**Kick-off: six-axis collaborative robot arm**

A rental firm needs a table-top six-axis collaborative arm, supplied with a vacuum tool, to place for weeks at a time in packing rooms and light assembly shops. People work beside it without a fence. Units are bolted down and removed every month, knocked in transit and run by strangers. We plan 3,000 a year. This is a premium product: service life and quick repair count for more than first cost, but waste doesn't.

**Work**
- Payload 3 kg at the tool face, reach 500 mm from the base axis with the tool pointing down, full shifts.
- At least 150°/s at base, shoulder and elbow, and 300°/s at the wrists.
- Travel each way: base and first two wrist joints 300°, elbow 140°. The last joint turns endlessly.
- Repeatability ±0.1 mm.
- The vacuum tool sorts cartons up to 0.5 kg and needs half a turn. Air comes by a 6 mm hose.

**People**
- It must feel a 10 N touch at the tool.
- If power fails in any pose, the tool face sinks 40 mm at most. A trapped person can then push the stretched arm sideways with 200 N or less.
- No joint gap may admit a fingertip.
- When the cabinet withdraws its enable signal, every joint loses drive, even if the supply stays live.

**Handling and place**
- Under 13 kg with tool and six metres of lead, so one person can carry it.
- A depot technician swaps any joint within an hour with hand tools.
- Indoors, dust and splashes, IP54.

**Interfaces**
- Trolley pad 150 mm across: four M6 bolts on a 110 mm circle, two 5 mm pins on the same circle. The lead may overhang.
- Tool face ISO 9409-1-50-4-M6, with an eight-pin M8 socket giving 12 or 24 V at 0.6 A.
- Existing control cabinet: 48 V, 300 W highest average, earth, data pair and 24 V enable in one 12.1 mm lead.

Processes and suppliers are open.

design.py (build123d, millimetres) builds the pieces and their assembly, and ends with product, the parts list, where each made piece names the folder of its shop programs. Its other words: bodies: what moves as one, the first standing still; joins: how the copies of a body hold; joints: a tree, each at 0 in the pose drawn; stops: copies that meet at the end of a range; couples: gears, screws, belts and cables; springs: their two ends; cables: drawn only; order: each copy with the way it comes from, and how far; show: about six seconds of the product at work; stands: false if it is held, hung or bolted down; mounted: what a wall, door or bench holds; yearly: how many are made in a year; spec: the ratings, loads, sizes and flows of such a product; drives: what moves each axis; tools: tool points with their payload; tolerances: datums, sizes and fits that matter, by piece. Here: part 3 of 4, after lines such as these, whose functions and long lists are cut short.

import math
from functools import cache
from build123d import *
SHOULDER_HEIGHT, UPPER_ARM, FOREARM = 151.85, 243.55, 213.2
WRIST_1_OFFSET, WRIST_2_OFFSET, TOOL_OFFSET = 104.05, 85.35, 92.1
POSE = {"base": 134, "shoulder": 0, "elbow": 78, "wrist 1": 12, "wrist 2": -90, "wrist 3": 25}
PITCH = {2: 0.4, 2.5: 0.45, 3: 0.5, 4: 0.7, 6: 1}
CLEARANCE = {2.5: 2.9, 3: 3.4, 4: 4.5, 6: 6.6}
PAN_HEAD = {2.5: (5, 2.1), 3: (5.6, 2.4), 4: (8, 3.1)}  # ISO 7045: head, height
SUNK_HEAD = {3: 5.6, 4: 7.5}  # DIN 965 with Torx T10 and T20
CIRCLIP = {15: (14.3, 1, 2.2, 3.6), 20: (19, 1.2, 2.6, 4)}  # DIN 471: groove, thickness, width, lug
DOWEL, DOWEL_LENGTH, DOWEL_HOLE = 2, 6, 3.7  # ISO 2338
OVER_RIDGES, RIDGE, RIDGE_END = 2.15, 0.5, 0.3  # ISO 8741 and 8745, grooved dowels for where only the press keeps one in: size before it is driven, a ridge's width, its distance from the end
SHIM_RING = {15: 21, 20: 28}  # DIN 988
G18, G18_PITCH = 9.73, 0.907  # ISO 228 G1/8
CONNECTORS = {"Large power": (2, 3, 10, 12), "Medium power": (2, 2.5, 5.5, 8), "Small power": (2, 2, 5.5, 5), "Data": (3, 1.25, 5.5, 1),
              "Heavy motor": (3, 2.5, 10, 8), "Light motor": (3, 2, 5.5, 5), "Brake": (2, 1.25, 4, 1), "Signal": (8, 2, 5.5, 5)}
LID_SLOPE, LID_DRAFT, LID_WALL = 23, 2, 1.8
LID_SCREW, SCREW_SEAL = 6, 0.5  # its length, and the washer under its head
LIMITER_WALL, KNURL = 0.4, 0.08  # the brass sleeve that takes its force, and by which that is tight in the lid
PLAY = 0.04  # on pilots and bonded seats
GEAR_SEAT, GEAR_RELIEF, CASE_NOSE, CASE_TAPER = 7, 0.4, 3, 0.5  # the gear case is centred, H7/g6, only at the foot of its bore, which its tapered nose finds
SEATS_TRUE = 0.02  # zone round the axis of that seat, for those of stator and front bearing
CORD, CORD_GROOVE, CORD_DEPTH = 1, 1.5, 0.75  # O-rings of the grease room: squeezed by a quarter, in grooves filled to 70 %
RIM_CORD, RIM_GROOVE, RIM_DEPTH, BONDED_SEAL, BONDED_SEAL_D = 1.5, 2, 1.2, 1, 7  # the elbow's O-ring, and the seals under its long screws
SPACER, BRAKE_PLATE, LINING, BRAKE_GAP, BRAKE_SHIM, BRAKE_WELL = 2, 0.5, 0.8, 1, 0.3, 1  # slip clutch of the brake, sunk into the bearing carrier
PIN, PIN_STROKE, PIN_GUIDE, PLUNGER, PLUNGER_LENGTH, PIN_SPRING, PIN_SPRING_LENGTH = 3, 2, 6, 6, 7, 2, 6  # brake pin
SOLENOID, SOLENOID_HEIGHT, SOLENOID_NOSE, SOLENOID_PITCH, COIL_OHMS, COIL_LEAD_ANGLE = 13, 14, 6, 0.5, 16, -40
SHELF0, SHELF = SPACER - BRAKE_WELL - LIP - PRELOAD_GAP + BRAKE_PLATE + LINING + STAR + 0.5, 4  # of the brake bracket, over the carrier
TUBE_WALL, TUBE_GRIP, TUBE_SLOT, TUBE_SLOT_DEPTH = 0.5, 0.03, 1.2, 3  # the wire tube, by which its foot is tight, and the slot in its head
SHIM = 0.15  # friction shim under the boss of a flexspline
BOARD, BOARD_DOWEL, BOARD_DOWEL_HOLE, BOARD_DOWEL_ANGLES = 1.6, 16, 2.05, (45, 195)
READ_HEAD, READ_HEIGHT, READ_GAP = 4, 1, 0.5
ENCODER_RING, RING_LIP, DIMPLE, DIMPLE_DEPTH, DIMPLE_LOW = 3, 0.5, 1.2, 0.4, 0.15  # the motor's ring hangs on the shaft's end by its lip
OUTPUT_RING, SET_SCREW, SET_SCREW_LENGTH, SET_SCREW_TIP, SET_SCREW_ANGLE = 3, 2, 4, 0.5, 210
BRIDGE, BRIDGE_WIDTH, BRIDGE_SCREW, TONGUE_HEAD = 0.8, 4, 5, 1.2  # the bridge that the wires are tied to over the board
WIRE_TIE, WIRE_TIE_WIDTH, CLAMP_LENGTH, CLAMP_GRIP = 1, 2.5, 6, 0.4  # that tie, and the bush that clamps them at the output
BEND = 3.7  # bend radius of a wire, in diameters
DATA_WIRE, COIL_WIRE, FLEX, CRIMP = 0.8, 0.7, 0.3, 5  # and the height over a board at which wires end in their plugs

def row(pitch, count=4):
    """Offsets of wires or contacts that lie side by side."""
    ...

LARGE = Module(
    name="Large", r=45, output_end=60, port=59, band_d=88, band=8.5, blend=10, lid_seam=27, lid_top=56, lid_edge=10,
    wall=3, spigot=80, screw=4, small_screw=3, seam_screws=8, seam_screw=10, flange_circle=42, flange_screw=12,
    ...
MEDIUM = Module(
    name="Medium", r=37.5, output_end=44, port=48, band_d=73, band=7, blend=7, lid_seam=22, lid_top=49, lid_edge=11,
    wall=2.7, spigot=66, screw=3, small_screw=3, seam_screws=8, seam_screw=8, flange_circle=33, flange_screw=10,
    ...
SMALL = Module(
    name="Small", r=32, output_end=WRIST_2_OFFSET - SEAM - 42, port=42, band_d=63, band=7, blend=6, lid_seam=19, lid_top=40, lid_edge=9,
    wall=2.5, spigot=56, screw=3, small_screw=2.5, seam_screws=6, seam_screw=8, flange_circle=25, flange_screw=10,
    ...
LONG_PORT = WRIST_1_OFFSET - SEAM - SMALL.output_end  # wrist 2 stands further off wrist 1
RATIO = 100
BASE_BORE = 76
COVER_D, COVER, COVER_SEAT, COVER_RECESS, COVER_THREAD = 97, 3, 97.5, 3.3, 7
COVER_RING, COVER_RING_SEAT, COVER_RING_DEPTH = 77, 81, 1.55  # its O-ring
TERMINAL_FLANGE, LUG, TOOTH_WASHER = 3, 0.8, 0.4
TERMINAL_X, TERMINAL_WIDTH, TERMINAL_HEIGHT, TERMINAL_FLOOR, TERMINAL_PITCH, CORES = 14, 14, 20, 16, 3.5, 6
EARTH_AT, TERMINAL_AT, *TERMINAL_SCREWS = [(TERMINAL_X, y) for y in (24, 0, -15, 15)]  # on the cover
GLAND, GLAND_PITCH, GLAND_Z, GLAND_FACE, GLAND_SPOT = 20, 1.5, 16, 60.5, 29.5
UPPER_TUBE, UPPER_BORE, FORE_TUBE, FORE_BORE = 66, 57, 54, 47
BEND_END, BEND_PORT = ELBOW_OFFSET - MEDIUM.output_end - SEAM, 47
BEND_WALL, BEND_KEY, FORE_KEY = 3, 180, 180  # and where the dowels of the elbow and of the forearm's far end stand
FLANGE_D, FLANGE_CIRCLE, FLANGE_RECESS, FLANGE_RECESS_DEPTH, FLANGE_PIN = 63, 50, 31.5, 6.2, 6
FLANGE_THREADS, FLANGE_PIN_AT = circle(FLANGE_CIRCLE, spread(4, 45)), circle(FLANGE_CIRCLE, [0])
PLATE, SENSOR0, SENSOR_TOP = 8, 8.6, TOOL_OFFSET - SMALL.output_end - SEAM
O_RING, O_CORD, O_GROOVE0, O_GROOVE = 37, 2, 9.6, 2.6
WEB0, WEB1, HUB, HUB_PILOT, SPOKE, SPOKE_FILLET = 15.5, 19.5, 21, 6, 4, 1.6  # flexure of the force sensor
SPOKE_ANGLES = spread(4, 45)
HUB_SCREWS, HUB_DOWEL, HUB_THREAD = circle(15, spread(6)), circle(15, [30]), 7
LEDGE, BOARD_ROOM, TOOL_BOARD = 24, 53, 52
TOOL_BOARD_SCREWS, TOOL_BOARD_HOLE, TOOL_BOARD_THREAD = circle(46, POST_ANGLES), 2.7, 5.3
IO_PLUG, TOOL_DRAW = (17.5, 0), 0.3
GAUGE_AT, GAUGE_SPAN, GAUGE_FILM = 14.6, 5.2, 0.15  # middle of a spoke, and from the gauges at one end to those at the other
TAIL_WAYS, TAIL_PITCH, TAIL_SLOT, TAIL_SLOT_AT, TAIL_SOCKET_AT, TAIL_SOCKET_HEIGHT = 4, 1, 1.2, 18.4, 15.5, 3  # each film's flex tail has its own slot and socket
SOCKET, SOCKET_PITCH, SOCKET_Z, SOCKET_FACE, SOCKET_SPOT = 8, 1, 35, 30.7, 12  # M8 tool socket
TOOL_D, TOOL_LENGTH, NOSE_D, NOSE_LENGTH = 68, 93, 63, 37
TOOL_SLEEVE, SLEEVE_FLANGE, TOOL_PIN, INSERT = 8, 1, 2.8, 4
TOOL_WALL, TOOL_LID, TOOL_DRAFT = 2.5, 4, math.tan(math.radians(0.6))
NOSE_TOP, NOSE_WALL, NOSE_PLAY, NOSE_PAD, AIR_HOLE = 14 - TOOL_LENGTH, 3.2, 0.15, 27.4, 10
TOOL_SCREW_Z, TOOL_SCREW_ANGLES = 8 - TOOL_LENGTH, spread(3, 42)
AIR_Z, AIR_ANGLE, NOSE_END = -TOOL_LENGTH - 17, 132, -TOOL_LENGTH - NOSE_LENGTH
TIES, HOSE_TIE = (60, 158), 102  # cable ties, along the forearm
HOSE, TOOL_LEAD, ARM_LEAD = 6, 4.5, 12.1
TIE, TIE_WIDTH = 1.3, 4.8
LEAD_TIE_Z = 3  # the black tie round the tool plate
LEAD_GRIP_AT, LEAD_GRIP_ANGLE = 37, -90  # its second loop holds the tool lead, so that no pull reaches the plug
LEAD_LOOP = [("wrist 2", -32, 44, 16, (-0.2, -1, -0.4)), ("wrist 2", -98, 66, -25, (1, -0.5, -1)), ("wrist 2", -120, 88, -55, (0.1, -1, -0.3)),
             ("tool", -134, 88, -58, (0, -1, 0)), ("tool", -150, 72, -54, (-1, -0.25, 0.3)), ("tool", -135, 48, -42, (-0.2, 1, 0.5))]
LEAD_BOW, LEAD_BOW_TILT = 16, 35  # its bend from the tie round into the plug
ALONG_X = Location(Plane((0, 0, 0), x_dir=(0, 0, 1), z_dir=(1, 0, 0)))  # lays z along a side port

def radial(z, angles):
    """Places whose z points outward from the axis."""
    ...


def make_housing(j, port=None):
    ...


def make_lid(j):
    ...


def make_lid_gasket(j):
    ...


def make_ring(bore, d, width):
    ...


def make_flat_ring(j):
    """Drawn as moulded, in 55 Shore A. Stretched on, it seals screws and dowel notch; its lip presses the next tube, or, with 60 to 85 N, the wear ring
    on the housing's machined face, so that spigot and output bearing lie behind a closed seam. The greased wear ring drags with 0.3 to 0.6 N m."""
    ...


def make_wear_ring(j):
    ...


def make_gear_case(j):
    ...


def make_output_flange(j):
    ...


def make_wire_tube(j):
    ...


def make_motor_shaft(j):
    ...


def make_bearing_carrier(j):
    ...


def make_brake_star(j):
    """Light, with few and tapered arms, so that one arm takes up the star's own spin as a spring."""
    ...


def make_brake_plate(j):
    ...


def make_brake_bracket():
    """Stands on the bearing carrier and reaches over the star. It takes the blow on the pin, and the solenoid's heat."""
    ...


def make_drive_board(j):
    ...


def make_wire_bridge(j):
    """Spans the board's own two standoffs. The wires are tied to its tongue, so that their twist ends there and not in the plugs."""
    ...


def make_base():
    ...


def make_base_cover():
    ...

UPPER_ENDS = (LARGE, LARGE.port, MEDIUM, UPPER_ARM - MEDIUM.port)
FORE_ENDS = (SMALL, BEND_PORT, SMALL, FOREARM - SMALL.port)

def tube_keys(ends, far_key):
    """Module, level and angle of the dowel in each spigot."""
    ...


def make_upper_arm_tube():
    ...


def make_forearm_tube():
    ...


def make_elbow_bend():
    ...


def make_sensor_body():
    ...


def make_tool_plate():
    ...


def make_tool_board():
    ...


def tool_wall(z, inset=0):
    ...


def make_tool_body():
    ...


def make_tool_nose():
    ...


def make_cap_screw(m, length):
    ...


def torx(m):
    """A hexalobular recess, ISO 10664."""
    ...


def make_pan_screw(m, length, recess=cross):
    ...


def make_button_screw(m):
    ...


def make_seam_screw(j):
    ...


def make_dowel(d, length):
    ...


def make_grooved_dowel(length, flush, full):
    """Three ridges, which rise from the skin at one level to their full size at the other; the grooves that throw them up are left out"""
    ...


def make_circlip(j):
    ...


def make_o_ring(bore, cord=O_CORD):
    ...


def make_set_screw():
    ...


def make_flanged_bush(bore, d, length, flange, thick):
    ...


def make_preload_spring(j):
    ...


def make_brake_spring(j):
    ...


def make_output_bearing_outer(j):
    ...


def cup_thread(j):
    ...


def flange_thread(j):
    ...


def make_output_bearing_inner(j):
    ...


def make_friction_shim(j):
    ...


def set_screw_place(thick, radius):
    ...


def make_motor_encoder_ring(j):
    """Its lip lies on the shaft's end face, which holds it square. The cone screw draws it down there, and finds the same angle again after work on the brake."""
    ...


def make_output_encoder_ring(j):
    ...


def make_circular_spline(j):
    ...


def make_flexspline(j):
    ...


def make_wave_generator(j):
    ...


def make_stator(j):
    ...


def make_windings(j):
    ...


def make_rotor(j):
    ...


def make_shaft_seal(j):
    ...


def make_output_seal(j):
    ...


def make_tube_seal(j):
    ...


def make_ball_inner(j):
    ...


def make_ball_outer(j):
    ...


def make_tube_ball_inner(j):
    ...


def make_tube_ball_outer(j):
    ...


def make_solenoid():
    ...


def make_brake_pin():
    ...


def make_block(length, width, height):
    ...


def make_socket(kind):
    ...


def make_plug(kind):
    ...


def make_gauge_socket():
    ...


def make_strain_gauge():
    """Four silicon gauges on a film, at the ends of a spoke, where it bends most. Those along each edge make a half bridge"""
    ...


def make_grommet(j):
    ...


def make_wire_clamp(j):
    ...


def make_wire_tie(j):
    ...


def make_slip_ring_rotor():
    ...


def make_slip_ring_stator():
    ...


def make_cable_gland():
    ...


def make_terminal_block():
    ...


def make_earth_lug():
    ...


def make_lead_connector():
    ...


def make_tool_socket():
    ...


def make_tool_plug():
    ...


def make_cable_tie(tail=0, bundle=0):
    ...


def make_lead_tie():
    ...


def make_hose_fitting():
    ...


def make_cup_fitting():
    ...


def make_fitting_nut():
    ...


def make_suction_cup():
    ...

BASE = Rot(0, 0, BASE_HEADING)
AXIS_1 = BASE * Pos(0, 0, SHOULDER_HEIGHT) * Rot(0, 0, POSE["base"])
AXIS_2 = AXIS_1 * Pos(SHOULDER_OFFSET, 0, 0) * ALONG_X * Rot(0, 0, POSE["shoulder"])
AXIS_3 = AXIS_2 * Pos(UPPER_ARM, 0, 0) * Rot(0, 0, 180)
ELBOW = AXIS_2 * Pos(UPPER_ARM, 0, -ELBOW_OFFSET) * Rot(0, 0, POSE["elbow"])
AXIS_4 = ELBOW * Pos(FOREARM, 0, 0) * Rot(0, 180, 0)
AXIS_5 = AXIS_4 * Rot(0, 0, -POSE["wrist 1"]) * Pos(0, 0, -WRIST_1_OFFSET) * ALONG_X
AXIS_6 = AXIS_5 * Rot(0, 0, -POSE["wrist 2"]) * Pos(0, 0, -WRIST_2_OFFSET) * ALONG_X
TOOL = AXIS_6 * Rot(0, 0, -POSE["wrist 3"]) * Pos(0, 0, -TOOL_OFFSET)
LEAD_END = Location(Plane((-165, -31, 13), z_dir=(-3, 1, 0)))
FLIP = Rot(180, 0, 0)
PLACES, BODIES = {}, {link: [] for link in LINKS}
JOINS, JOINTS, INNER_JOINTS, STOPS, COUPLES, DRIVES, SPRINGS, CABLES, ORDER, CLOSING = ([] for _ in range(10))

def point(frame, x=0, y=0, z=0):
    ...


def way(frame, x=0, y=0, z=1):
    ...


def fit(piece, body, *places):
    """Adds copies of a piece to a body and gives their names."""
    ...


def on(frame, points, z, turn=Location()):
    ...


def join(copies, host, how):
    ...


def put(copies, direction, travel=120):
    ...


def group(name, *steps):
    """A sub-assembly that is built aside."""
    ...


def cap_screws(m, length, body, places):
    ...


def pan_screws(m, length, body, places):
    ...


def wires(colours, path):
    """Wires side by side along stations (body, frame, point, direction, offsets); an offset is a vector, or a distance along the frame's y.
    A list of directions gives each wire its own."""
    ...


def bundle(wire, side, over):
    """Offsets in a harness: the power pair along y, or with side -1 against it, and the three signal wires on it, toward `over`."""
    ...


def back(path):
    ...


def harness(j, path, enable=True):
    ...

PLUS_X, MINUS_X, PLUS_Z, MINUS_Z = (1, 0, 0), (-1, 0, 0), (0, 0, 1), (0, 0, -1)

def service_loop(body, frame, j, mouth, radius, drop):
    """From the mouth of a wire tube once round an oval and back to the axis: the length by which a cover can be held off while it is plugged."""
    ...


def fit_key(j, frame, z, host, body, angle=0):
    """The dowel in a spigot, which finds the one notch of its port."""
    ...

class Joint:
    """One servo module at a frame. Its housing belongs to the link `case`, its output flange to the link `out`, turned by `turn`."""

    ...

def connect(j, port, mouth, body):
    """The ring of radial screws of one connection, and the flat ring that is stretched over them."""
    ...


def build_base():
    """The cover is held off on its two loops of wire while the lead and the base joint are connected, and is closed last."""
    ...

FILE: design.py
def build_tool_flange():
    """The gauges' four flex tails come up through their slots as the board is lowered, and are plugged in on top."""
    up, down = way(TOOL), way(TOOL, z=-1)
    body, board = fit("Sensor body", "tool", TOOL), fit("Tool board", "tool", TOOL * Pos(0, 0, LEDGE))
    gauges = fit("Strain gauge", "tool", *[TOOL * Rot(0, 0, a) * Pos(GAUGE_AT, 0, WEB1) for a in SPOKE_ANGLES])
    connectors = SMALL.bus_plugs((0, 0), -1) + [("Signal", IO_PLUG)]
    sockets, plugs = ([copy for kind, spot in connectors for copy in fit(f"{kind} {half}", "tool", *on(TOOL, [spot], LEDGE + BOARD))] for half in ("socket", "plug"))
    sockets += fit("Gauge socket", "tool", *[TOOL * Rot(0, 0, a) * Pos(TAIL_SOCKET_AT, 0, LEDGE + BOARD) for a in SPOKE_ANGLES])
    face = fit("Tool plate", "tool", TOOL)
    plate = group("tool plate", {"put": face}, put(fit("Sensor O-ring", "tool", TOOL * Pos(0, 0, O_GROOVE0 + O_GROOVE / 2)), up, 20),
                  put(join(fit("Key dowel", "tool", *on(TOOL, HUB_DOWEL, WEB0 - DOWEL_LENGTH / 2)), face, "press"), up, 10))
    placed = group("tool board", {"put": board}, put(join(sockets, board, "solder"), up, 10))
    return group("tool flange", {"put": body}, put(join(gauges, body, "glue"), up, 40), put(plate, down, 20), put(cap_screws(3, 10, "tool", on(TOOL, HUB_SCREWS, WEB1)), up, 50),
                 put(placed, up, 40), put(pan_screws(2.5, 6, "tool", on(TOOL, TOOL_BOARD_SCREWS, LEDGE + BOARD)), up, 40),
                 put(fit("Tool socket", "tool", TOOL_SOCKET), way(TOOL_SOCKET), 15), put(plugs, up, 30))


def build_tube(piece, body, frame, ends, far_key=0):
    tube = fit(piece, body, frame)
    return group(piece.lower(), {"put": tube}, *[fit_key(j, frame, z, tube, body, angle) for j, z, angle in tube_keys(ends, far_key)])


def build_vacuum_tool():
    down, tip = way(TOOL, z=-1), TOOL * Pos(0, 0, NOSE_END)
    cup, spigot, screws = fit("Tool nose", "tool", NOSE), tool_wall(TOOL_SCREW_Z, TOOL_WALL + NOSE_PLAY)[0], [TOOL * place for place in radial(TOOL_SCREW_Z, TOOL_SCREW_ANGLES)]
    inserts = [put(join(fit("Nose insert", "tool", place * Pos(0, 0, spigot)), cup, "press"), way(place), 8) for place in screws]  # knurled, and set hot
    nose = group("tool nose", {"put": cup}, *inserts, put(fit("Hose fitting", "tool", AIR_PORT), way(AIR_PORT), 15),
                 put(fit("Fitting nut", "tool", AIR_PORT * Pos(0, 0, NOSE_PAD + 0.1 - NOSE_D / 2) * FLIP), way(AIR_PORT, z=-1), 15),
                 put(fit("Cup fitting", "tool", tip), down, 15), put(fit("Fitting nut", "tool", tip * Pos(0, 0, NOSE_WALL)), way(TOOL), 60),
                 put(fit("Suction cup", "tool", tip), down, 15))
    shell = fit("Tool body", "tool", TOOL)
    body = group("tool body", {"put": shell}, put(join(fit("Tool sleeve", "tool", *on(TOOL, FLANGE_THREADS, -TOOL_LID, FLIP)), shell, "press"), down))
    ORDER.extend([put(join(fit("Tool dowel", "tool", *on(TOOL, FLANGE_PIN_AT, -TOOL_PIN)), ["Tool plate-1"], "press"), down, 15), put(body, down, 15),
                  put(cap_screws(6, 12, "tool", on(TOOL, FLANGE_THREADS, -TOOL_LID - SLEEVE_FLANGE, FLIP)), down), put(nose, down, 25)])
    for place in screws:
        ORDER.append(put(pan_screws(3, 6, "tool", [place * Pos(0, 0, tool_wall(TOOL_SCREW_Z)[0])]), way(place), 12))
    ORDER.append(put(fit("Tool plug", "tool", TOOL_SOCKET), way(TOOL_SOCKET), 12))
    along = ELBOW * ALONG_X
    ties = fit("Cable tie", "forearm", *[along * Pos(0, 0, z) * Rot(0, 0, a) for z, a in zip(TIES, (85, 112))]) + fit("Hose tie", "forearm", along * Pos(0, 0, HOSE_TIE) * Rot(0, 0, 90))
    ORDER.append({"put": join(ties, ["Forearm tube-1"], "tie"), "in_place": "tied"})
    ORDER.append({"put": join(fit("Lead tie", "tool", LEAD_TIE), ["Tool plate-1"], "tie"), "in_place": "tied"})


TOOL_SOCKET = TOOL * radial(SOCKET_Z, [0])[0] * Pos(0, 0, SOCKET_FACE)
LEAD_TIE = TOOL * Pos(0, 0, LEAD_TIE_Z) * Rot(0, 0, LEAD_GRIP_ANGLE)
NOSE = TOOL * Rot(0, 0, AIR_ANGLE)
AIR_PORT = NOSE * radial(AIR_Z, [0])[0] * Pos(0, 0, NOSE_D / 2)

J1 = Joint("base", LARGE, AXIS_1, "shoulder", "base", -POSE["base"], 1)
J2 = Joint("shoulder", LARGE, AXIS_2, "upper arm", "shoulder", -POSE["shoulder"], 1)
J3 = Joint("elbow", MEDIUM, AXIS_3, "upper arm", "forearm", POSE["elbow"], 1)
J4 = Joint("wrist 1", SMALL, AXIS_4, "forearm", "wrist 1", -POSE["wrist 1"], -1)
J5 = Joint("wrist 2", SMALL, AXIS_5, "wrist 1", "wrist 2", -POSE["wrist 2"], -1, "Long port housing")
J6 = Joint("wrist 3", SMALL, AXIS_6, "wrist 2", "tool", -POSE["wrist 3"], -1)

def build_arm():
    """The connections from the base joint outward: what comes next, the port that takes it, and from which side."""
    flange = build_tool_flange()
    build_base()
    for copies, j, port, mouth, body, side in [
            (J2.unit, LARGE, AXIS_1 * ALONG_X, LARGE.port, "shoulder", 1),
            (build_tube("Upper arm tube", "upper arm", AXIS_2 * ALONG_X, UPPER_ENDS), LARGE, AXIS_2 * ALONG_X, LARGE.port, "upper arm", 1),
            (J3.unit, MEDIUM, AXIS_3 * ALONG_X, MEDIUM.port, "upper arm", -1),
            (fit("Elbow bend", "forearm", ELBOW), MEDIUM, ELBOW, BEND_END, "forearm", -1),
            (build_tube("Forearm tube", "forearm", ELBOW * ALONG_X, FORE_ENDS, FORE_KEY), SMALL, ELBOW * ALONG_X, BEND_PORT, "forearm", 1),
            (J4.unit, SMALL, AXIS_4 * ALONG_X, SMALL.port, "forearm", -1),
            (J5.unit, SMALL, AXIS_5 * ALONG_X, LONG_PORT, "wrist 1", -1),
            (J6.unit, SMALL, AXIS_6 * ALONG_X, SMALL.port, "wrist 2", -1),
            (flange, SMALL, TOOL, SENSOR_TOP, "tool", -1)]:
        ORDER.extend([put(copies, way(port, z=side), 20), *connect(j, port, mouth, body)])
    ORDER.extend(CLOSING)
    build_vacuum_tool()


def lay_base_wires():
    j, plugs, inlet, jacket = LARGE, COVER_RECESS + TERMINAL_FLOOR, TERMINAL_X - TERMINAL_WIDTH / 2, -BASE_BORE / 2 - 2
    loop = service_loop("base", BASE, j, SHOULDER_HEIGHT + j.flange0, 15, 12)
    harness(j, J1.to_output() + loop + [("base", BASE, (TERMINAL_X, 0, plugs + z), MINUS_Z, [-y for y in j.bus_row]) for z in (22, CRIMP)])
    # the lead's cores run on from its jacket in a tall arch
    bend, arch, top = 7, (inlet - jacket) / 2 - 9, GLAND_Z + 22
    path = [((jacket, 0, GLAND_Z), PLUS_X), ((jacket + bend, 0, GLAND_Z + bend), PLUS_Z), ((jacket + bend, 0, top), PLUS_Z), ((jacket + bend + arch, 0, top + arch), PLUS_X)]
    fan = [((jacket + bend + 2 * arch, 0, z), MINUS_Z) for z in (top, GLAND_Z + bend)] + [((x, 0, GLAND_Z), PLUS_X) for x in (inlet - 4, inlet + 1.5)]
    wires([("red", j.wire), ("black", j.wire), ("white", DATA_WIRE), ("black", DATA_WIRE), ("yellow", DATA_WIRE), ("green", j.wire)],
          [("base", BASE, *station, row(pitch, CORES)) for stations, pitch in ((path, 1.8), (fan, TERMINAL_PITCH)) for station in stations])
    wires([("green", 2)], [("base", BASE, *station, [0]) for station in
                           [((EARTH_AT[0] - 10.5, EARTH_AT[1], COVER_RECESS + 1.9), MINUS_X), ((-7, 13, 8), (0, -1, 0.15)), ((inlet, 2, 10), PLUS_X)]])
    CABLES.append({"d": ARM_LEAD, "finish": "#e2d6cc plastic", "through": [
        *[["base", point(BASE, x, 0, GLAND_Z), way(BASE, *MINUS_X)] for x in (jacket, -GLAND_FACE - 26)],
        ["base", [-118, -45, 21], [-1, 0.1, 0]], ["base", point(LEAD_END), way(LEAD_END)]]})


def lay_flange_wires():
    j, board = SMALL, LEDGE + BOARD
    plug, mouth = board + j.plug_height, TOOL_OFFSET + j.flange0
    harness(j, [("tool", J6.output, (0, 0, z), MINUS_Z, bundle(j.wire, -1, PLUS_X)) for z in (j.tube1 - 14, j.flange0)] + service_loop("tool", TOOL, j, mouth, 8, 1.5)
            + [("tool", TOOL, (0, 0, board + CRIMP), MINUS_Z, [-y for y in j.bus_row])], enable=False)
    wires([("grey", 0.9)], [("tool", TOOL, *station, [0]) for station in
                            [((*IO_PLUG, plug), PLUS_Z), ((IO_PLUG[0] + SOCKET_Z - plug, 0, SOCKET_Z), PLUS_X), ((SOCKET_FACE - 5, 0, SOCKET_Z), PLUS_X)]])
    film, top, bend, arch = WEB1 + GAUGE_FILM, board + TAIL_SOCKET_HEIGHT, BEND * FLEX, (TAIL_SLOT_AT - TAIL_SOCKET_AT) / 2
    tail = [(TAIL_SLOT_AT - bend, film, PLUS_X), (TAIL_SLOT_AT, film + bend, PLUS_Z), (TAIL_SLOT_AT, top, PLUS_Z), (TAIL_SLOT_AT - arch, top + arch, MINUS_X),
            (TAIL_SOCKET_AT, top, MINUS_Z), (TAIL_SOCKET_AT, board + 1, MINUS_Z)]
    for angle in SPOKE_ANGLES:
        wires([("orange", FLEX)], [("tool", TOOL * Rot(0, 0, angle), (x, 0, z), direction, [0]) for x, z, direction in tail])


def lay_cables():
    lay_base_wires()
    harness(LARGE, J1.to_port() + back(J2.to_output()))
    half_twist = ("upper arm", AXIS_2 * Rot(90, 0, 0), (UPPER_ARM / 2, 0, 0), PLUS_X, bundle(MEDIUM.wire, 1, PLUS_Z))
    harness(MEDIUM, J2.to_port(MEDIUM.wire) + [half_twist] + back(J3.to_port(over=-1)))
    bend = [("forearm", ELBOW, at, direction, bundle(SMALL.wire, 1, over)) for at, direction, over in (((0, 0, 25), MINUS_Z, MINUS_X), ((25, 0, 0), PLUS_X, MINUS_Z))]
    harness(SMALL, J3.to_output() + bend + back(J4.to_port()))
    harness(SMALL, J4.to_output() + back(J5.to_port()))
    harness(SMALL, J5.to_output() + back(J6.to_port()))
    harness(SMALL, J6.over_tube(), enable=False)
    lay_flange_wires()
    # Hose and tool lead are tied on outside, and come from the cell's vacuum pump and wiring.
    # Their loops at the wrist suit the sorting job, with half a turn of the tool, not every range
    tied = lambda side: [["forearm", point(ELBOW, HOSE_TIE + x, (FORE_TUBE + HOSE) / 2 + 0.2, side), way(ELBOW, *PLUS_X)] for x in (-4, 4)]
    CABLES.append({"d": HOSE, "finish": "#1f6fe0 plastic", "through": [
        ["base", [-173, -14, 3], [0, 0, 1]], ["base", [-163, -16, 69], [0.3, -0.1, 1]], ["shoulder", [-129, -24, 133], [0.6, -0.1, 1]],
        ["upper arm", [-77, -27, 211], [0.6, 0.1, 1]], ["upper arm", [-30, 18, 301], [0.4, 0.6, 1]], *tied(2.7),
        ["wrist 1", [-55, 205, 372], [-0.7, 0.7, -0.5]], ["wrist 2", [-90, 248, 322], [0, 0.2, -1]], ["wrist 2", [-49, 255, 289], [1, 0.1, -0.35]],
        ["wrist 2", [26, 265, 269], [1, 0.4, -0.25]], ["tool", [52, 299, 251], [0, 1, -0.4]], ["tool", point(AIR_PORT, z=13), way(AIR_PORT, z=-1)],
        ["tool", point(AIR_PORT, z=2), way(AIR_PORT, z=-1)]]})
    drop, bow = AIR_Z - NOSE_END - 7, TOOL * Pos(SOCKET_FACE + 23, 0, SOCKET_Z) * Rot(-LEAD_BOW_TILT, 0, 0) * Pos(0, -LEAD_BOW)
    wires([("blue", 4)], [("tool", NOSE, (x, 0, AIR_Z), MINUS_X, [0]) for x in (NOSE_D / 2 - 6, drop)] + [("tool", NOSE, (0, 0, NOSE_END + z), MINUS_Z, [0]) for z in (7, 4)])
    CABLES.append({"d": TOOL_LEAD, "finish": "black rubber", "through": [
        ["base", [-120, 30, 3], [0.8, -0.7, 0.7]], ["base", [-80, -10, 63], [0.25, -0.4, 1]], ["shoulder", [-58, -38, 145], [0.25, -0.1, 1]],
        ["upper arm", [-34, -29, 222], [0.3, 0.35, 1]], ["upper arm", [-4, 42, 322], [0.2, 0.65, 1]], *tied(-3.2),
        ["wrist 1", [-35, 215, 386], [-0.6, 1, -0.15]],
        *[[link, point(TOOL * Rot(0, 0, angle), r, 0, z), way(TOOL * Rot(0, 0, angle), *heading)] for link, angle, r, z, heading in LEAD_LOOP],
        *[["tool", point(LEAD_TIE, LEAD_GRIP_AT, 0, z), way(LEAD_TIE)] for z in (-TIE_WIDTH, TIE_WIDTH)],
        *[["tool", point(bow * Rot(0, 0, angle), LEAD_BOW), way(bow * Rot(0, 0, angle), 0, 1, 0)] for angle in (-75, 0, 90)]]})


build_arm()
lay_cables()


# ================================================================ list of pieces
GREY, BLUE, BRIGHT, CREAM = "#8a888c paint", "#9cc4e6 plastic", "aluminium", "#e4d6c4 plastic"
PIECES = {}


def made(name, material, finish, **more):
    PIECES[name] = {"folder": name.lower().replace(" ", "_"), "material": material, "finish": finish, **more}


def bought(name, what, material, finish, grams, **more):
    PIECES[name] = {"bought": what, "material": material, "finish": finish, "grams": grams, **more}


def threads(points, d, z0, z1, male=False, pitch=None):
    return [{"male": male, "d": d, "pitch": pitch or PITCH[d], "from": [x, y, z0], "to": [x, y, z1]} for x, y in points]


def list_module(j, outer_grams, inner_grams):
    n, scale = j.name, j.shaft / 12
    made(f"{n} housing", "aluminium A380", GREY)
    made(f"{n} lid", "PC-ABS", BLUE)
    made(f"{n} lid gasket", "foam", "grey rubber")
    made(f"{n} flat ring", "rubber NBR", "black rubber")
    made(f"{n} wear ring", "acetal (POM)", "grey plastic")
    made(f"{n} gear case", "aluminium 6061-T6", BRIGHT)
    made(f"{n} output flange", "aluminium 7075-T6", BRIGHT)
    made(f"{n} wire tube", "stainless steel 304", "stainless steel")
    made(f"{n} motor shaft", "alloy steel 42CrMo4", "steel")
    made(f"{n} bearing carrier", "aluminium 6061-T6", BRIGHT)
    made(f"{n} brake star", "stainless spring steel 301", "stainless steel")
    made(f"{n} drive board", "FR4", "green")
    made(f"{n} wire bridge", "stainless steel 304", "stainless steel")
    PIECES[f"{n} gear O-ring"] = {"bought": f"ORING {j.gear_ring}x{RIM_CORD if j.blind else CORD}"}
    PIECES[f"{n} tube O-ring"] = {"bought": f"ORING {j.tube}x{CORD}"}
    PIECES[f"Button screw M{j.small_screw}"] = {"bought": f"ISO7380 M{j.small_screw}x{BRIDGE_SCREW}"}
    gear = f"strain wave reducer, {j.gear} with hollow wave generator, {RATIO} to 1, " + "{} N m average, {} N m peak".format(*j.gear_torque)
    for piece, material, grams in zip(("circular spline", "flexspline", "wave generator"), ("cast iron", "alloy steel", "bearing steel"), j.gear_grams):
        bought(f"{n} {piece}", gear, material, "steel", grams)
    motor = f"frameless torque motor {j.stator} x {j.stack}, bore {j.rotor_bore}, 48 V, {j.motor}"
    for piece, material, finish, grams in zip(("stator", "windings", "rotor"), ("laminated silicon steel", "copper, potted", "steel ring with neodymium magnets"),
                                              ("steel", "copper", "nickel"), j.motor_grams):
        bought(f"{n} {piece}", motor, material, finish, grams)
    rollers = f"bolted crossed roller bearing {j.tube} x {j.gear_d} x {j.roller_width}"  # in sizes made to order
    bought(f"{n} output bearing outer ring", rollers, "bearing steel", "steel", outer_grams)
    bought(f"{n} output bearing inner ring", rollers, "bearing steel", "steel", inner_grams,
           threads=threads(j.cup_screws, j.cup_screw[0], j.case0 - SHIM, j.case0 - cup_thread(j)) + threads(j.flange_screws, j.screw, j.race0, j.race0 + flange_thread(j)))
    for ring, share in (("inner", 0.35), ("outer", 0.65)):
        if j is SMALL:
            bought(f"{n} ball bearing {ring} ring", f"thin ball bearing {j.ball} ZZ, {j.shaft} x {j.ball_d} x {j.ball_width}", "bearing steel", "steel", round(3.4 * share, 1))
        else:
            PIECES[f"{n} ball bearing {ring} ring"] = {"bought": "BEARING " + j.ball}
        bought(f"{n} tube bearing {ring} ring", f"miniature ball bearing ZZ, {j.tube} x {j.tube_ball} x {j.tube_ball_width}", "bearing steel", "steel", round(share * j.tube ** 3 / 520, 2))
    bought(f"Shaft seal {j.shaft}", f"rotary shaft seal {j.shaft} x {j.seal} x {j.seal_width}, nbr", "rubber", "black rubber", round(scale, 1))
    bought(f"{n} output seal", f"rotary shaft seal {j.race} x {j.race + 5} x 2.5, nbr", "rubber", "black rubber", round(j.race / 20, 1))
    bought(f"{n} tube seal", f"rotary shaft seal {j.tube} x {j.tube_seal} x {j.tube_seal_width}, nbr", "rubber", "black rubber", round(j.tube * j.tube_seal_width / 75, 1))
    bought(f"{n} grommet", f"slit push-in cable grommet for a {j.tube - 2 * TUBE_WALL:.0f} mm bore", "TPE", "black rubber", 0.1)
    bought(f"{n} wire clamp", f"slit strain relief bush for a {j.tube - 2 * TUBE_WALL:.0f} mm bore, closes to {2 * j.tube_wire}, 30 N", "TPE", "black rubber", round(j.tube ** 2 / 220, 1))
    bought(f"Wire tie {j.tube_wire}", f"cable tie {WIRE_TIE_WIDTH} x 100, nylon, 80 N, tail cut off", "PA6", "black plastic", 0.1, flexible=True)
    bought(f"{n} preload spring", f"wave spring washer for bearing {j.ball}, free height 1.6, {j.preload} N", "spring steel", "steel", round(j.preload / 120, 1), flexible=True)
    bought(f"{n} brake spring", f"single-turn wave spring for a {j.shaft} shaft, strip {j.brake_strip}, {j.brake_spring}", "spring steel", "steel", round(scale * j.brake_strip, 1), flexible=True)
    made(f"Brake plate {j.shaft}", "stainless spring steel 301", "stainless steel")
    bought(f"Brake lining {j.shaft}", f"friction washer {j.shaft} x {j.star_hub} x {LINING}, moulded brake lining, grip 0.4", "phenolic friction lining", "#4a4036 plastic", round(0.16 * scale, 2))
    bought(f"Brake spacer {j.shaft}", f"bearing spacer ring {j.shaft} x {j.shaft + 2} x {SPACER}", "steel", "steel", round(0.6 * scale, 1))
    bought(f"Brake shim {j.shaft}", f"shim ring DIN 988 {j.shaft} x {SHIM_RING[j.shaft]} x {BRAKE_SHIM}, picked from 0.1 to 0.6", "steel", "steel", round(0.4 * scale, 1))
    bought(f"Circlip {j.shaft}", f"shaft circlip DIN 471 {j.shaft} x {CIRCLIP[j.shaft][1]}", "spring steel", "blackened steel", round(0.5 * scale * scale, 1), flexible=True)
    bought(f"{n} friction shim", f"diamond coated friction shim {j.tube + 1} x {j.boss - 0.2:g} x {SHIM} for the boss of a flexspline, grip 0.5", "steel", "nickel", round(j.boss ** 2 / 1700, 2))
    set_thread = lambda thick, bore, d: [{"male": False, "d": SET_SCREW, "pitch": PITCH[SET_SCREW], "from": point(set_screw_place(thick, bore / 2)), "to": point(set_screw_place(thick, d / 2))}]
    bought(f"{n} motor encoder ring", f"magnetic encoder ring {j.motor_ring} on a set screw hub, bore {j.shaft}, 16384 steps", "stainless steel", "black plastic", round(j.motor_ring ** 2 / 85),
           threads=set_thread(ENCODER_RING, j.shaft, j.motor_ring))
    bought(f"{n} output encoder ring", f"magnetic encoder ring {j.output_ring}, bore {j.tube}, absolute 18 bit", "stainless steel", "black plastic", 6,
           threads=set_thread(OUTPUT_RING, j.tube, j.output_ring))
    bought(f"Sealing washer M{j.small_screw}", f"self-retaining bonded seal washer for M{j.small_screw}, stainless steel faced with nitrile", "stainless steel", "black rubber", 0.05)
    bought(f"Lid sleeve M{j.small_screw}", f"compression limiter for M{j.small_screw}, {j.limiter:g} x {LID_WALL}, knurled", "brass", "brass", 0.07)
    for length, stud in ((j.lower_post, 8), (j.upper_post, 6), (j.bridge_post, 6)):
        m = j.small_screw
        bought(f"Standoff M{m}x{length}", f"male-female hexagon standoff M{m} x {length} + {stud}, {m + 2.5} across flats, steel", "steel", "zinc steel", round(0.06 * m * length, 1),
               threads=threads([(0, 0)], m, 0, -stud, True) + threads([(0, 0)], m, length, length - 6))


list_module(LARGE, 325, 185)
list_module(MEDIUM, 195, 95)
list_module(SMALL, 95, 50)
made("Long port housing", "aluminium A380", GREY)
made("Elbow bend", "aluminium A380", GREY)
for tube_piece in ("Base", "Upper arm tube", "Forearm tube"):
    made(tube_piece, "aluminium 6061-T6", BRIGHT)
made("Base cover", "galvanised steel DX51D", "zinc steel")
made("Sensor body", "aluminium 7075-T6", BRIGHT)
made("Tool plate", "aluminium 7075-T6", BRIGHT)
made("Tool board", "FR4", "green")
made("Tool body", "ABS", CREAM)
made("Tool nose", "ABS", "#d6c6a4 plastic")
made("Brake bracket", "aluminium 6061-T6", BRIGHT)
# The coil pulls with 0.8 N across the stroke on 12 V for 50 ms, and is then pulsed to a fifth. Its spring gives 0.4 to 0.7 N, and has the pin
# through the star in 3 ms; at full speed an arm passes every 5 to 7 ms. Wound to order
SOLENOID_NAME = f"tubular pull solenoid 12 V, 0.36 W holding, {SOLENOID} x {SOLENOID_HEIGHT}, stroke {PIN_STROKE}, with threaded nose, locking pin and return spring of free length 11"
bought("Brake solenoid", SOLENOID_NAME, "steel", "zinc steel", 10, threads=threads([(0, 0)], SOLENOID_NOSE, SHELF, 0, True, SOLENOID_PITCH))
bought("Brake pin", SOLENOID_NAME, "hardened steel", "steel", 1.8)
bought("Pin spring", SOLENOID_NAME, "spring steel", "steel", 0.02, flexible=True)
bought("Encoder read head", "magnetic encoder read head, off-axis, 3.3 V, SPI, 4 x 4", "epoxy", "black plastic", 0.05)
for connector, (ways, pitch, height, amps) in CONNECTORS.items():
    for half in ("socket", "plug"):
        bought(f"{connector} {half}", f"keyed latching wire-to-board connector, {ways} ways, pitch {pitch}, {amps} A, 100 V", "PA6", "white plastic", round(0.005 * ways * pitch ** 2 * height, 1))
bought("Gauge socket", f"locking flex cable connector, upright, {TAIL_WAYS} ways, pitch {TAIL_PITCH}, 0.5 A, 50 V", "PA6", "white plastic", 0.2)
for half in ("rotor", "stator"):
    bought("Slip ring " + half, "capsule slip ring 6 x 15 with torque arm, 4 ways, two rings for each power lead, 48 V, 4 A", "brass and plastic", "black plastic", 1)
for m, recess in ((3, 10), (2.5, 8)):
    bought(f"Lid screw M{m}", f"pan head screw ISO 14583 M{m}x{LID_SCREW}, Torx T{recess}, with nylon patch", "stainless steel", "stainless steel", round(m ** 3 / 40, 1), threads=threads([(0, 0)], m, 0, -LID_SCREW, True))
for size, recess in ((LARGE, 20), (SMALL, 10)):
    bought(f"Torx screw M{size.screw}", f"countersunk screw DIN 965 M{size.screw}x{size.seam_screw}, Torx T{recess}, precoated", "steel", "zinc steel", recess / 20,
           threads=threads([(0, 0)], size.screw, (size.screw - SUNK_HEAD[size.screw]) / 2, -size.seam_screw, True))
bought("Cable gland", "slim strain relief gland M20 x 1.5 for a 12 mm cable, nylon, 24 across flats", "PA6", "#ddd5cf plastic", 12, threads=threads([(0, 0)], GLAND, 0, -8, True, GLAND_PITCH))
bought("Terminal block", "spring terminal block with keyed plug-in outlets, 5 poles and earth, 12 A, with fixing flanges", "PA6", "grey plastic", 12)
bought("Earth lug", "ring terminal M3, 1.5 mm2", "copper", "tin", 0.7)
bought("Lead connector", "twist-lock cable plug, 5 poles and earth, 48 V, 20 A", "PA6", "white plastic", 35)
bought("Strain gauge", "silicon strain gauges on a flex film with a 4-way tail, two half bridges of 1000 ohm, gauge factor 130", "polyimide", "orange plastic", 0.02)
bought("Tool socket", "circular connector M8 A, 8 pins, panel, 30 V, 1.5 A", "brass", "nickel", 4,
       threads=threads([(0, 0)], SOCKET, 0, -5, True, 1) + threads([(0, 0)], SOCKET, 2, 7, True, 1))
bought("Tool plug", "cable plug M8 A, 8 pins, 30 V, 1.5 A", "TPU", "black plastic", 5, threads=threads([(0, 0)], SOCKET, 2.2, 7, pitch=1))
bought("Hose fitting", "bulkhead push-in fitting G1/8, 6 to 4 mm hose", "brass", "nickel", 10, threads=threads([(0, 0)], G18, 0, -9, True, G18_PITCH))
bought("Fitting nut", "lock nut G1/8, 13 across flats", "brass", "nickel", 2, threads=threads([(0, 0)], G18, 0, 3, pitch=G18_PITCH))
bought("Tool sleeve", f"flanged compression limiter for M6, {TOOL_SLEEVE} x {TOOL_LID}, knurled", "brass", "brass", 1)
bought("Set screw", f"cone point set screw ISO 4027 M{SET_SCREW}x{SET_SCREW_LENGTH}", "steel", "blackened steel", 0.1,
       threads=threads([(0, 0)], SET_SCREW, 0, (SET_SCREW - SET_SCREW_TIP) / 2 - SET_SCREW_LENGTH, True))
bought("Bonded seal", f"self-centring bonded seal M3, 3 x {BONDED_SEAL_D} x {BONDED_SEAL}, steel with a nitrile lip", "steel", "zinc steel", 0.2)
bought("Lead tie", f"double-loop cable tie {TIE_WIDTH} x 300, nylon, 220 N, tail cut off", "PA6", "black plastic", 1.7, flexible=True)
bought("Key dowel", f"half-length reverse-taper grooved pin ISO 8741 (DIN 1474) {DOWEL} x {DOWEL_LENGTH}", "steel", "steel", 0.15)
bought("Board dowel", f"half-length taper grooved pin ISO 8745 (DIN 1472) {DOWEL} x {BOARD_DOWEL}", "steel", "steel", 0.4)
bought("Tooth washer", "toothed lock washer DIN 6798 A 3.2", "spring steel", "zinc steel", 0.05)
CUP_NAME = "bellows suction cup 32 mm, 1.5 folds, silicone, G1/8 male with a 4 mm push-in port, 24 N"
bought("Cup fitting", CUP_NAME, "brass", "nickel", 11, threads=threads([(0, 0)], G18, 0, 7, True, G18_PITCH))
bought("Suction cup", CUP_NAME, "silicone rubber", "#3c69b4 plastic", 3.6, flexible=True)
for tie_piece in ("Cable tie", "Hose tie"):
    bought(tie_piece, "cable tie 4.8 x 250, nylon, 220 N" + (", tail cut off" if tie_piece == "Hose tie" else ""), "PA6", "black plastic", 1.8, flexible=True)
PIECES |= {"Dowel": {"bought": f"ISO2338 {DOWEL}x{DOWEL_LENGTH}"}, "Tool dowel": {"bought": "ISO2338 6x8"}, "Sensor O-ring": {"bought": f"ORING {O_RING}x{O_CORD}"},
           "Base O-ring": {"bought": f"ORING {COVER_RING}x{O_CORD}"}, "Nose insert": {"bought": "INSERT M3x3"}}
PIECES |= {name: {"bought": name.replace("Cap screw", "ISO4762").replace("Pan screw", "ISO7045")} for name in PLACES if name[:9] in ("Cap screw", "Pan screw")}


def seats_in_line(j):
    """The wave generator has no coupling, so the seats of the motor run true to the gear's."""
    seats = ((j.ball_d, j.front0 + j.ball_width / 2), (j.stator + PLAY, j.carrier0 - 1))
    return {"datums": [[0, j.gear_d / 2 - 1, j.wall0], [0, j.gear_d / 2, j.wall0 - GEAR_SEAT / 2]],
            "features": [{"at": [-d / 2, 0, z], "size": "H7", "position": SEATS_TRUE} for d, z in seats]}


def copies(name, piece):
    return [place * piece for place in PLACES[name]]


if __name__ == "__main__":
    assembly = Compound(children=[
        *copies("Long port housing", make_housing(SMALL, LONG_PORT)),  # Long port housing
        *copies("Sensor body", make_sensor_body()),  # Sensor body
        *copies("Tool board", make_tool_board()),  # Tool board
        *copies("Tool plate", make_tool_plate()),  # Tool plate
        *copies("Base cover", make_base_cover()),  # Base cover
        *copies("Base", make_base()),  # Base
        *copies("Upper arm tube", make_upper_arm_tube()),  # Upper arm tube
        *copies("Elbow bend", make_elbow_bend()),  # Elbow bend
        *copies("Forearm tube", make_forearm_tube()),  # Forearm tube
        *copies("Tool nose", make_tool_nose()),  # Tool nose
        *copies("Tool body", make_tool_body()),  # Tool body
        *copies("Large housing", make_housing(LARGE)),  # Large housing
        *copies("Large stator", make_stator(LARGE)),  # Large stator
        *copies("Large motor shaft", make_motor_shaft(LARGE)),  # Large motor shaft
        *copies("Large rotor", make_rotor(LARGE)),  # Large rotor
        *copies("Large bearing carrier", make_bearing_carrier(LARGE)),  # Large bearing carrier
        *copies("Large ball bearing inner ring", make_ball_inner(LARGE)),  # Large ball bearing inner ring
        *copies("Large ball bearing outer ring", make_ball_outer(LARGE)),  # Large ball bearing outer ring
        *copies("Large windings", make_windings(LARGE)),  # Large windings
        *copies("Large preload spring", make_preload_spring(LARGE)),  # Large preload spring
        *copies("Large wave generator", make_wave_generator(LARGE)),  # Large wave generator
        *copies("Large flexspline", make_flexspline(LARGE)),  # Large flexspline
        *copies("Large gear case", make_gear_case(LARGE)),  # Large gear case
        *copies("Large output flange", make_output_flange(LARGE)),  # Large output flange
        *copies("Large wire tube", make_wire_tube(LARGE)),  # Large wire tube
        *copies("Large tube seal", make_tube_seal(LARGE)),  # Large tube seal
        *copies("Large tube bearing inner ring", make_tube_ball_inner(LARGE)),  # Large tube bearing inner ring
        *copies("Large tube bearing outer ring", make_tube_ball_outer(LARGE)),  # Large tube bearing outer ring
        *copies("Large grommet", make_grommet(LARGE)),  # Large grommet
        *copies("Large wire clamp", make_wire_clamp(LARGE)),  # Large wire clamp
        *copies("Large wire bridge", make_wire_bridge(LARGE)),  # Large wire bridge
        *copies("Large gear O-ring", make_o_ring(LARGE.gear_ring, CORD)),  # Large gear O-ring
        *copies("Large tube O-ring", make_o_ring(LARGE.tube, CORD)),  # Large tube O-ring
        *copies("Large output bearing outer ring", make_output_bearing_outer(LARGE)),  # Large output bearing outer ring
        *copies("Large circular spline", make_circular_spline(LARGE)),  # Large circular spline
        *copies("Large output bearing inner ring", make_output_bearing_inner(LARGE)),  # Large output bearing inner ring
        *copies("Large output seal", make_output_seal(LARGE)),  # Large output seal
        *copies("Large wear ring", make_wear_ring(LARGE)),  # Large wear ring
        *copies("Large brake star", make_brake_star(LARGE)),  # Large brake star
        *copies("Large brake spring", make_brake_spring(LARGE)),  # Large brake spring
        *copies("Large friction shim", make_friction_shim(LARGE)),  # Large friction shim
        *copies("Large drive board", make_drive_board(LARGE)),  # Large drive board
        *copies("Large motor encoder ring", make_motor_encoder_ring(LARGE)),  # Large motor encoder ring
        *copies("Large output encoder ring", make_output_encoder_ring(LARGE)),  # Large output encoder ring
        *copies("Large lid gasket", make_lid_gasket(LARGE)),  # Large lid gasket
        *copies("Large lid", make_lid(LARGE)),  # Large lid
        *copies("Large flat ring", make_flat_ring(LARGE)),  # Large flat ring
        *copies("Medium housing", make_housing(MEDIUM)),  # Medium housing
        *copies("Medium stator", make_stator(MEDIUM)),  # Medium stator
        *copies("Medium motor shaft", make_motor_shaft(MEDIUM)),  # Medium motor shaft
        *copies("Medium rotor", make_rotor(MEDIUM)),  # Medium rotor
        *copies("Medium bearing carrier", make_bearing_carrier(MEDIUM)),  # Medium bearing carrier
        *copies("Medium ball bearing inner ring", make_ball_inner(MEDIUM)),  # Medium ball bearing inner ring
        *copies("Medium ball bearing outer ring", make_ball_outer(MEDIUM)),  # Medium ball bearing outer ring
        *copies("Medium windings", make_windings(MEDIUM)),  # Medium windings
        *copies("Medium preload spring", make_preload_spring(MEDIUM)),  # Medium preload spring
        *copies("Medium wave generator", make_wave_generator(MEDIUM)),  # Medium wave generator
        *copies("Medium flexspline", make_flexspline(MEDIUM)),  # Medium flexspline
        *copies("Medium gear case", make_gear_case(MEDIUM)),  # Medium gear case
        *copies("Medium output flange", make_output_flange(MEDIUM)),  # Medium output flange
        *copies("Medium wire tube", make_wire_tube(MEDIUM)),  # Medium wire tube
        *copies("Medium tube seal", make_tube_seal(MEDIUM)),  # Medium tube seal
        *copies("Medium tube bearing inner ring", make_tube_ball_inner(MEDIUM)),  # Medium tube bearing inner ring
        *copies("Medium tube bearing outer ring", make_tube_ball_outer(MEDIUM)),  # Medium tube bearing outer ring
        *copies("Medium grommet", make_grommet(MEDIUM)),  # Medium grommet
        *copies("Medium wire clamp", make_wire_clamp(MEDIUM)),  # Medium wire clamp
        *copies("Medium wire bridge", make_wire_bridge(MEDIUM)),  # Medium wire bridge
        *copies("Medium gear O-ring", make_o_ring(MEDIUM.gear_ring, RIM_CORD)),  # Medium gear O-ring
        *copies("Medium tube O-ring", make_o_ring(MEDIUM.tube, CORD)),  # Medium tube O-ring
        *copies("Medium output bearing outer ring", make_output_bearing_outer(MEDIUM)),  # Medium output bearing outer ring
        *copies("Medium circular spline", make_circular_spline(MEDIUM)),  # Medium circular spline
        *copies("Medium output bearing inner ring", make_output_bearing_inner(MEDIUM)),  # Medium output bearing inner ring
        *copies("Medium output seal", make_output_seal(MEDIUM)),  # Medium output seal
        *copies("Medium wear ring", make_wear_ring(MEDIUM)),  # Medium wear ring
        *copies("Medium brake star", make_brake_star(MEDIUM)),  # Medium brake star
        *copies("Medium brake spring", make_brake_spring(MEDIUM)),  # Medium brake spring
        *copies("Medium friction shim", make_friction_shim(MEDIUM)),  # Medium friction shim
        *copies("Medium drive board", make_drive_board(MEDIUM)),  # Medium drive board
        *copies("Medium motor encoder ring", make_motor_encoder_ring(MEDIUM)),  # Medium motor encoder ring
        *copies("Medium output encoder ring", make_output_encoder_ring(MEDIUM)),  # Medium output encoder ring
        *copies("Medium lid gasket", make_lid_gasket(MEDIUM)),  # Medium lid gasket
        *copies("Medium lid", make_lid(MEDIUM)),  # Medium lid
        *copies("Medium flat ring", make_flat_ring(MEDIUM)),  # Medium flat ring
        *copies("Small housing", make_housing(SMALL)),  # Small housing
        *copies("Small stator", make_stator(SMALL)),  # Small stator
        *copies("Small motor shaft", make_motor_shaft(SMALL)),  # Small motor shaft
        *copies("Small rotor", make_rotor(SMALL)),  # Small rotor
        *copies("Small bearing carrier", make_bearing_carrier(SMALL)),  # Small bearing carrier
        *copies("Small ball bearing inner ring", make_ball_inner(SMALL)),  # Small ball bearing inner ring
        *copies("Small ball bearing outer ring", make_ball_outer(SMALL)),  # Small ball bearing outer ring
        *copies("Small windings", make_windings(SMALL)),  # Small windings
        *copies("Small preload spring", make_preload_spring(SMALL)),  # Small preload spring
        *copies("Small wave generator", make_wave_generator(SMALL)),  # Small wave generator
        *copies("Small flexspline", make_flexspline(SMALL)),  # Small flexspline
        *copies("Small gear case", make_gear_case(SMALL)),  # Small gear case
        *copies("Small output flange", make_output_flange(SMALL)),  # Small output flange
        *copies("Small wire tube", make_wire_tube(SMALL)),  # Small wire tube
        *copies("Small tube seal", make_tube_seal(SMALL)),  # Small tube seal
        *copies("Small tube bearing inner ring", make_tube_ball_inner(SMALL)),  # Small tube bearing inner ring
        *copies("Small tube bearing outer ring", make_tube_ball_outer(SMALL)),  # Small tube bearing outer ring
        *copies("Small grommet", make_grommet(SMALL)),  # Small grommet
        *copies("Small wire clamp", make_wire_clamp(SMALL)),  # Small wire clamp
        *copies("Small wire bridge", make_wire_bridge(SMALL)),  # Small wire bridge
        *copies("Small gear O-ring", make_o_ring(SMALL.gear_ring, CORD)),  # Small gear O-ring
        *copies("Small tube O-ring", make_o_ring(SMALL.tube, CORD)),  # Small tube O-ring
        *copies("Small output bearing outer ring", make_output_bearing_outer(SMALL)),  # Small output bearing outer ring
        *copies("Small circular spline", make_circular_spline(SMALL)),  # Small circular spline
        *copies("Small output bearing inner ring", make_output_bearing_inner(SMALL)),  # Small output bearing inner ring
        *copies("Small output seal", make_output_seal(SMALL)),  # Small output seal
        *copies("Small wear ring", make_wear_ring(SMALL)),  # Small wear ring
        *copies("Small brake star", make_brake_star(SMALL)),  # Small brake star
        *copies("Small brake spring", make_brake_spring(SMALL)),  # Small brake spring
        *copies("Small friction shim", make_friction_shim(SMALL)),  # Small friction shim
        *copies("Small drive board", make_drive_board(SMALL)),  # Small drive board
        *copies("Small motor encoder ring", make_motor_encoder_ring(SMALL)),  # Small motor encoder ring
        *copies("Small output encoder ring", make_output_encoder_ring(SMALL)),  # Small output encoder ring
        *copies("Small lid gasket", make_lid_gasket(SMALL)),  # Small lid gasket

        *copies("Small lid", make_lid(SMALL)),  # Small lid
        *copies("Small flat ring", make_flat_ring(SMALL)),  # Small flat ring
        *copies("Dowel", make_dowel(DOWEL, DOWEL_LENGTH)),  # Dowel
        *copies("Brake bracket", make_brake_bracket()),  # Brake bracket
        *copies("Brake solenoid", make_solenoid()),  # Brake solenoid
        *copies("Brake pin", make_brake_pin()),  # Brake pin
        *copies("Pin spring", make_ring(PIN_SPRING - 0.4, PIN_SPRING, PIN_SPRING_LENGTH)),  # Pin spring
        *copies("Shaft seal 20", make_shaft_seal(LARGE)),  # Shaft seal 20
        *copies("Circlip 20", make_circlip(LARGE)),  # Circlip 20
        *copies("Brake spacer 20", make_ring(LARGE.shaft + 0.1, LARGE.shaft + 2, SPACER)),  # Brake spacer 20
        *copies("Brake plate 20", make_brake_plate(LARGE)),  # Brake plate 20
        *copies("Brake lining 20", make_ring(LARGE.star_bore, LARGE.star_hub, LINING)),  # Brake lining 20
        *copies("Brake shim 20", make_ring(LARGE.shaft + 0.1, SHIM_RING[LARGE.shaft], BRAKE_SHIM)),  # Brake shim 20
        *copies("Shaft seal 15", make_shaft_seal(SMALL)),  # Shaft seal 15
        *copies("Circlip 15", make_circlip(SMALL)),  # Circlip 15
        *copies("Brake spacer 15", make_ring(SMALL.shaft + 0.1, SMALL.shaft + 2, SPACER)),  # Brake spacer 15
        *copies("Brake plate 15", make_brake_plate(SMALL)),  # Brake plate 15
        *copies("Brake lining 15", make_ring(SMALL.star_bore, SMALL.star_hub, LINING)),  # Brake lining 15
        *copies("Brake shim 15", make_ring(SMALL.shaft + 0.1, SHIM_RING[SMALL.shaft], BRAKE_SHIM)),  # Brake shim 15
        *copies("Large power socket", make_socket("Large power")),  # Large power socket
        *copies("Large power plug", make_plug("Large power")),  # Large power plug
        *copies("Medium power socket", make_socket("Medium power")),  # Medium power socket
        *copies("Medium power plug", make_plug("Medium power")),  # Medium power plug
        *copies("Small power socket", make_socket("Small power")),  # Small power socket
        *copies("Small power plug", make_plug("Small power")),  # Small power plug
        *copies("Data socket", make_socket("Data")),  # Data socket
        *copies("Data plug", make_plug("Data")),  # Data plug
        *copies("Heavy motor socket", make_socket("Heavy motor")),  # Heavy motor socket
        *copies("Heavy motor plug", make_plug("Heavy motor")),  # Heavy motor plug
        *copies("Light motor socket", make_socket("Light motor")),  # Light motor socket
        *copies("Light motor plug", make_plug("Light motor")),  # Light motor plug
        *copies("Brake socket", make_socket("Brake")),  # Brake socket
        *copies("Brake plug", make_plug("Brake")),  # Brake plug
        *copies("Signal socket", make_socket("Signal")),  # Signal socket
        *copies("Signal plug", make_plug("Signal")),  # Signal plug
        *copies("Encoder read head", make_block(READ_HEAD, READ_HEAD, READ_HEIGHT)),  # Encoder read head
        *copies("Strain gauge", make_strain_gauge()),  # Strain gauge
        *copies("Gauge socket", make_gauge_socket()),  # Gauge socket
        *copies("Sensor O-ring", make_o_ring(O_RING)),  # Sensor O-ring
        *copies("Base O-ring", make_o_ring(COVER_RING)),  # Base O-ring
        *copies("Tooth washer", make_ring(3.2, 6, TOOTH_WASHER)),  # Tooth washer
        *copies("Set screw", make_set_screw()),  # Set screw
        *copies("Nose insert", make_ring(3, INSERT, -3)),  # Nose insert
        *copies("Tool socket", make_tool_socket()),  # Tool socket
        *copies("Terminal block", make_terminal_block()),  # Terminal block
        *copies("Earth lug", make_earth_lug()),  # Earth lug
        *copies("Cable gland", make_cable_gland()),  # Cable gland
        *copies("Lead connector", make_lead_connector()),  # Lead connector
        *copies("Torx screw M4", make_seam_screw(LARGE)),  # Torx screw M4
        *copies("Torx screw M3", make_seam_screw(SMALL)),  # Torx screw M3
        *copies("Slip ring rotor", make_slip_ring_rotor()),  # Slip ring rotor
        *copies("Slip ring stator", make_slip_ring_stator()),  # Slip ring stator
        *copies("Cup fitting", make_cup_fitting()),  # Cup fitting
        *copies("Hose fitting", make_hose_fitting()),  # Hose fitting
        *copies("Suction cup", make_suction_cup()),  # Suction cup
        *copies("Tool dowel", make_dowel(FLANGE_PIN, 8)),  # Tool dowel
        *copies("Tool plug", make_tool_plug()),  # Tool plug
        *copies("Cable tie", make_cable_tie(tail=30)),  # Cable tie
        *copies("Hose tie", make_cable_tie(bundle=HOSE + TOOL_LEAD + 2)),  # Hose tie
        *copies("Lead tie", make_lead_tie()),  # Lead tie
        *copies("Wire tie 1.6", make_wire_tie(LARGE)),  # Wire tie 1.6
        *copies("Wire tie 1.1", make_wire_tie(SMALL)),  # Wire tie 1.1
        *copies("Board dowel", make_grooved_dowel(BOARD_DOWEL, BOARD_DOWEL / 2, RIDGE_END)),  # Board dowel
        *copies("Key dowel", make_grooved_dowel(DOWEL_LENGTH, RIDGE_END, DOWEL_LENGTH / 2)),  # Key dowel
        *copies("Bonded seal", make_ring(MEDIUM.screw, BONDED_SEAL_D, BONDED_SEAL)),  # Bonded seal
        *copies("Button screw M2.5", make_button_screw(2.5)),  # Button screw M2.5
        *copies("Button screw M3", make_button_screw(3)),  # Button screw M3
        *copies("Lid sleeve M2.5", make_ring(CLEARANCE[2.5], SMALL.limiter + KNURL, LID_WALL)),  # Lid sleeve M2.5
        *copies("Lid sleeve M3", make_ring(CLEARANCE[3], LARGE.limiter + KNURL, LID_WALL)),  # Lid sleeve M3
        *copies("Cap screw M2.5x10", make_cap_screw(2.5, 10)),  # Cap screw M2.5x10
        *copies("Cap screw M2.5x6", make_cap_screw(2.5, 6)),  # Cap screw M2.5x6
        *copies("Cap screw M2.5x8", make_cap_screw(2.5, 8)),  # Cap screw M2.5x8
        *copies("Cap screw M3x10", make_cap_screw(3, 10)),  # Cap screw M3x10
        *copies("Cap screw M3x12", make_cap_screw(3, 12)),  # Cap screw M3x12
        *copies("Cap screw M3x35", make_cap_screw(3, 35)),  # Cap screw M3x35
        *copies("Cap screw M4x10", make_cap_screw(4, 10)),  # Cap screw M4x10
        *copies("Cap screw M4x12", make_cap_screw(4, 12)),  # Cap screw M4x12
        *copies("Cap screw M4x45", make_cap_screw(4, 45)),  # Cap screw M4x45
        *copies("Cap screw M6x12", make_cap_screw(6, 12)),  # Cap screw M6x12
        *copies("Tool sleeve", make_flanged_bush(6.4, TOOL_SLEEVE + KNURL, TOOL_LID, 11, SLEEVE_FLANGE)),  # Tool sleeve
        *copies("Sealing washer M3", make_ring(3, PAN_HEAD[3][0], SCREW_SEAL)),  # Sealing washer M3
        *copies("Sealing washer M2.5", make_ring(2.5, PAN_HEAD[2.5][0], SCREW_SEAL)),  # Sealing washer M2.5
        *copies("Fitting nut", make_fitting_nut()),  # Fitting nut
        *copies("Pan screw M2.5x6", make_pan_screw(2.5, 6)),  # Pan screw M2.5x6
        *copies("Pan screw M3x4", make_pan_screw(3, 4)),  # Pan screw M3x4
        *copies("Pan screw M3x6", make_pan_screw(3, 6)),  # Pan screw M3x6
        *copies("Lid screw M2.5", make_pan_screw(2.5, LID_SCREW, torx)),  # Lid screw M2.5
        *copies("Lid screw M3", make_pan_screw(3, LID_SCREW, torx)),  # Lid screw M3
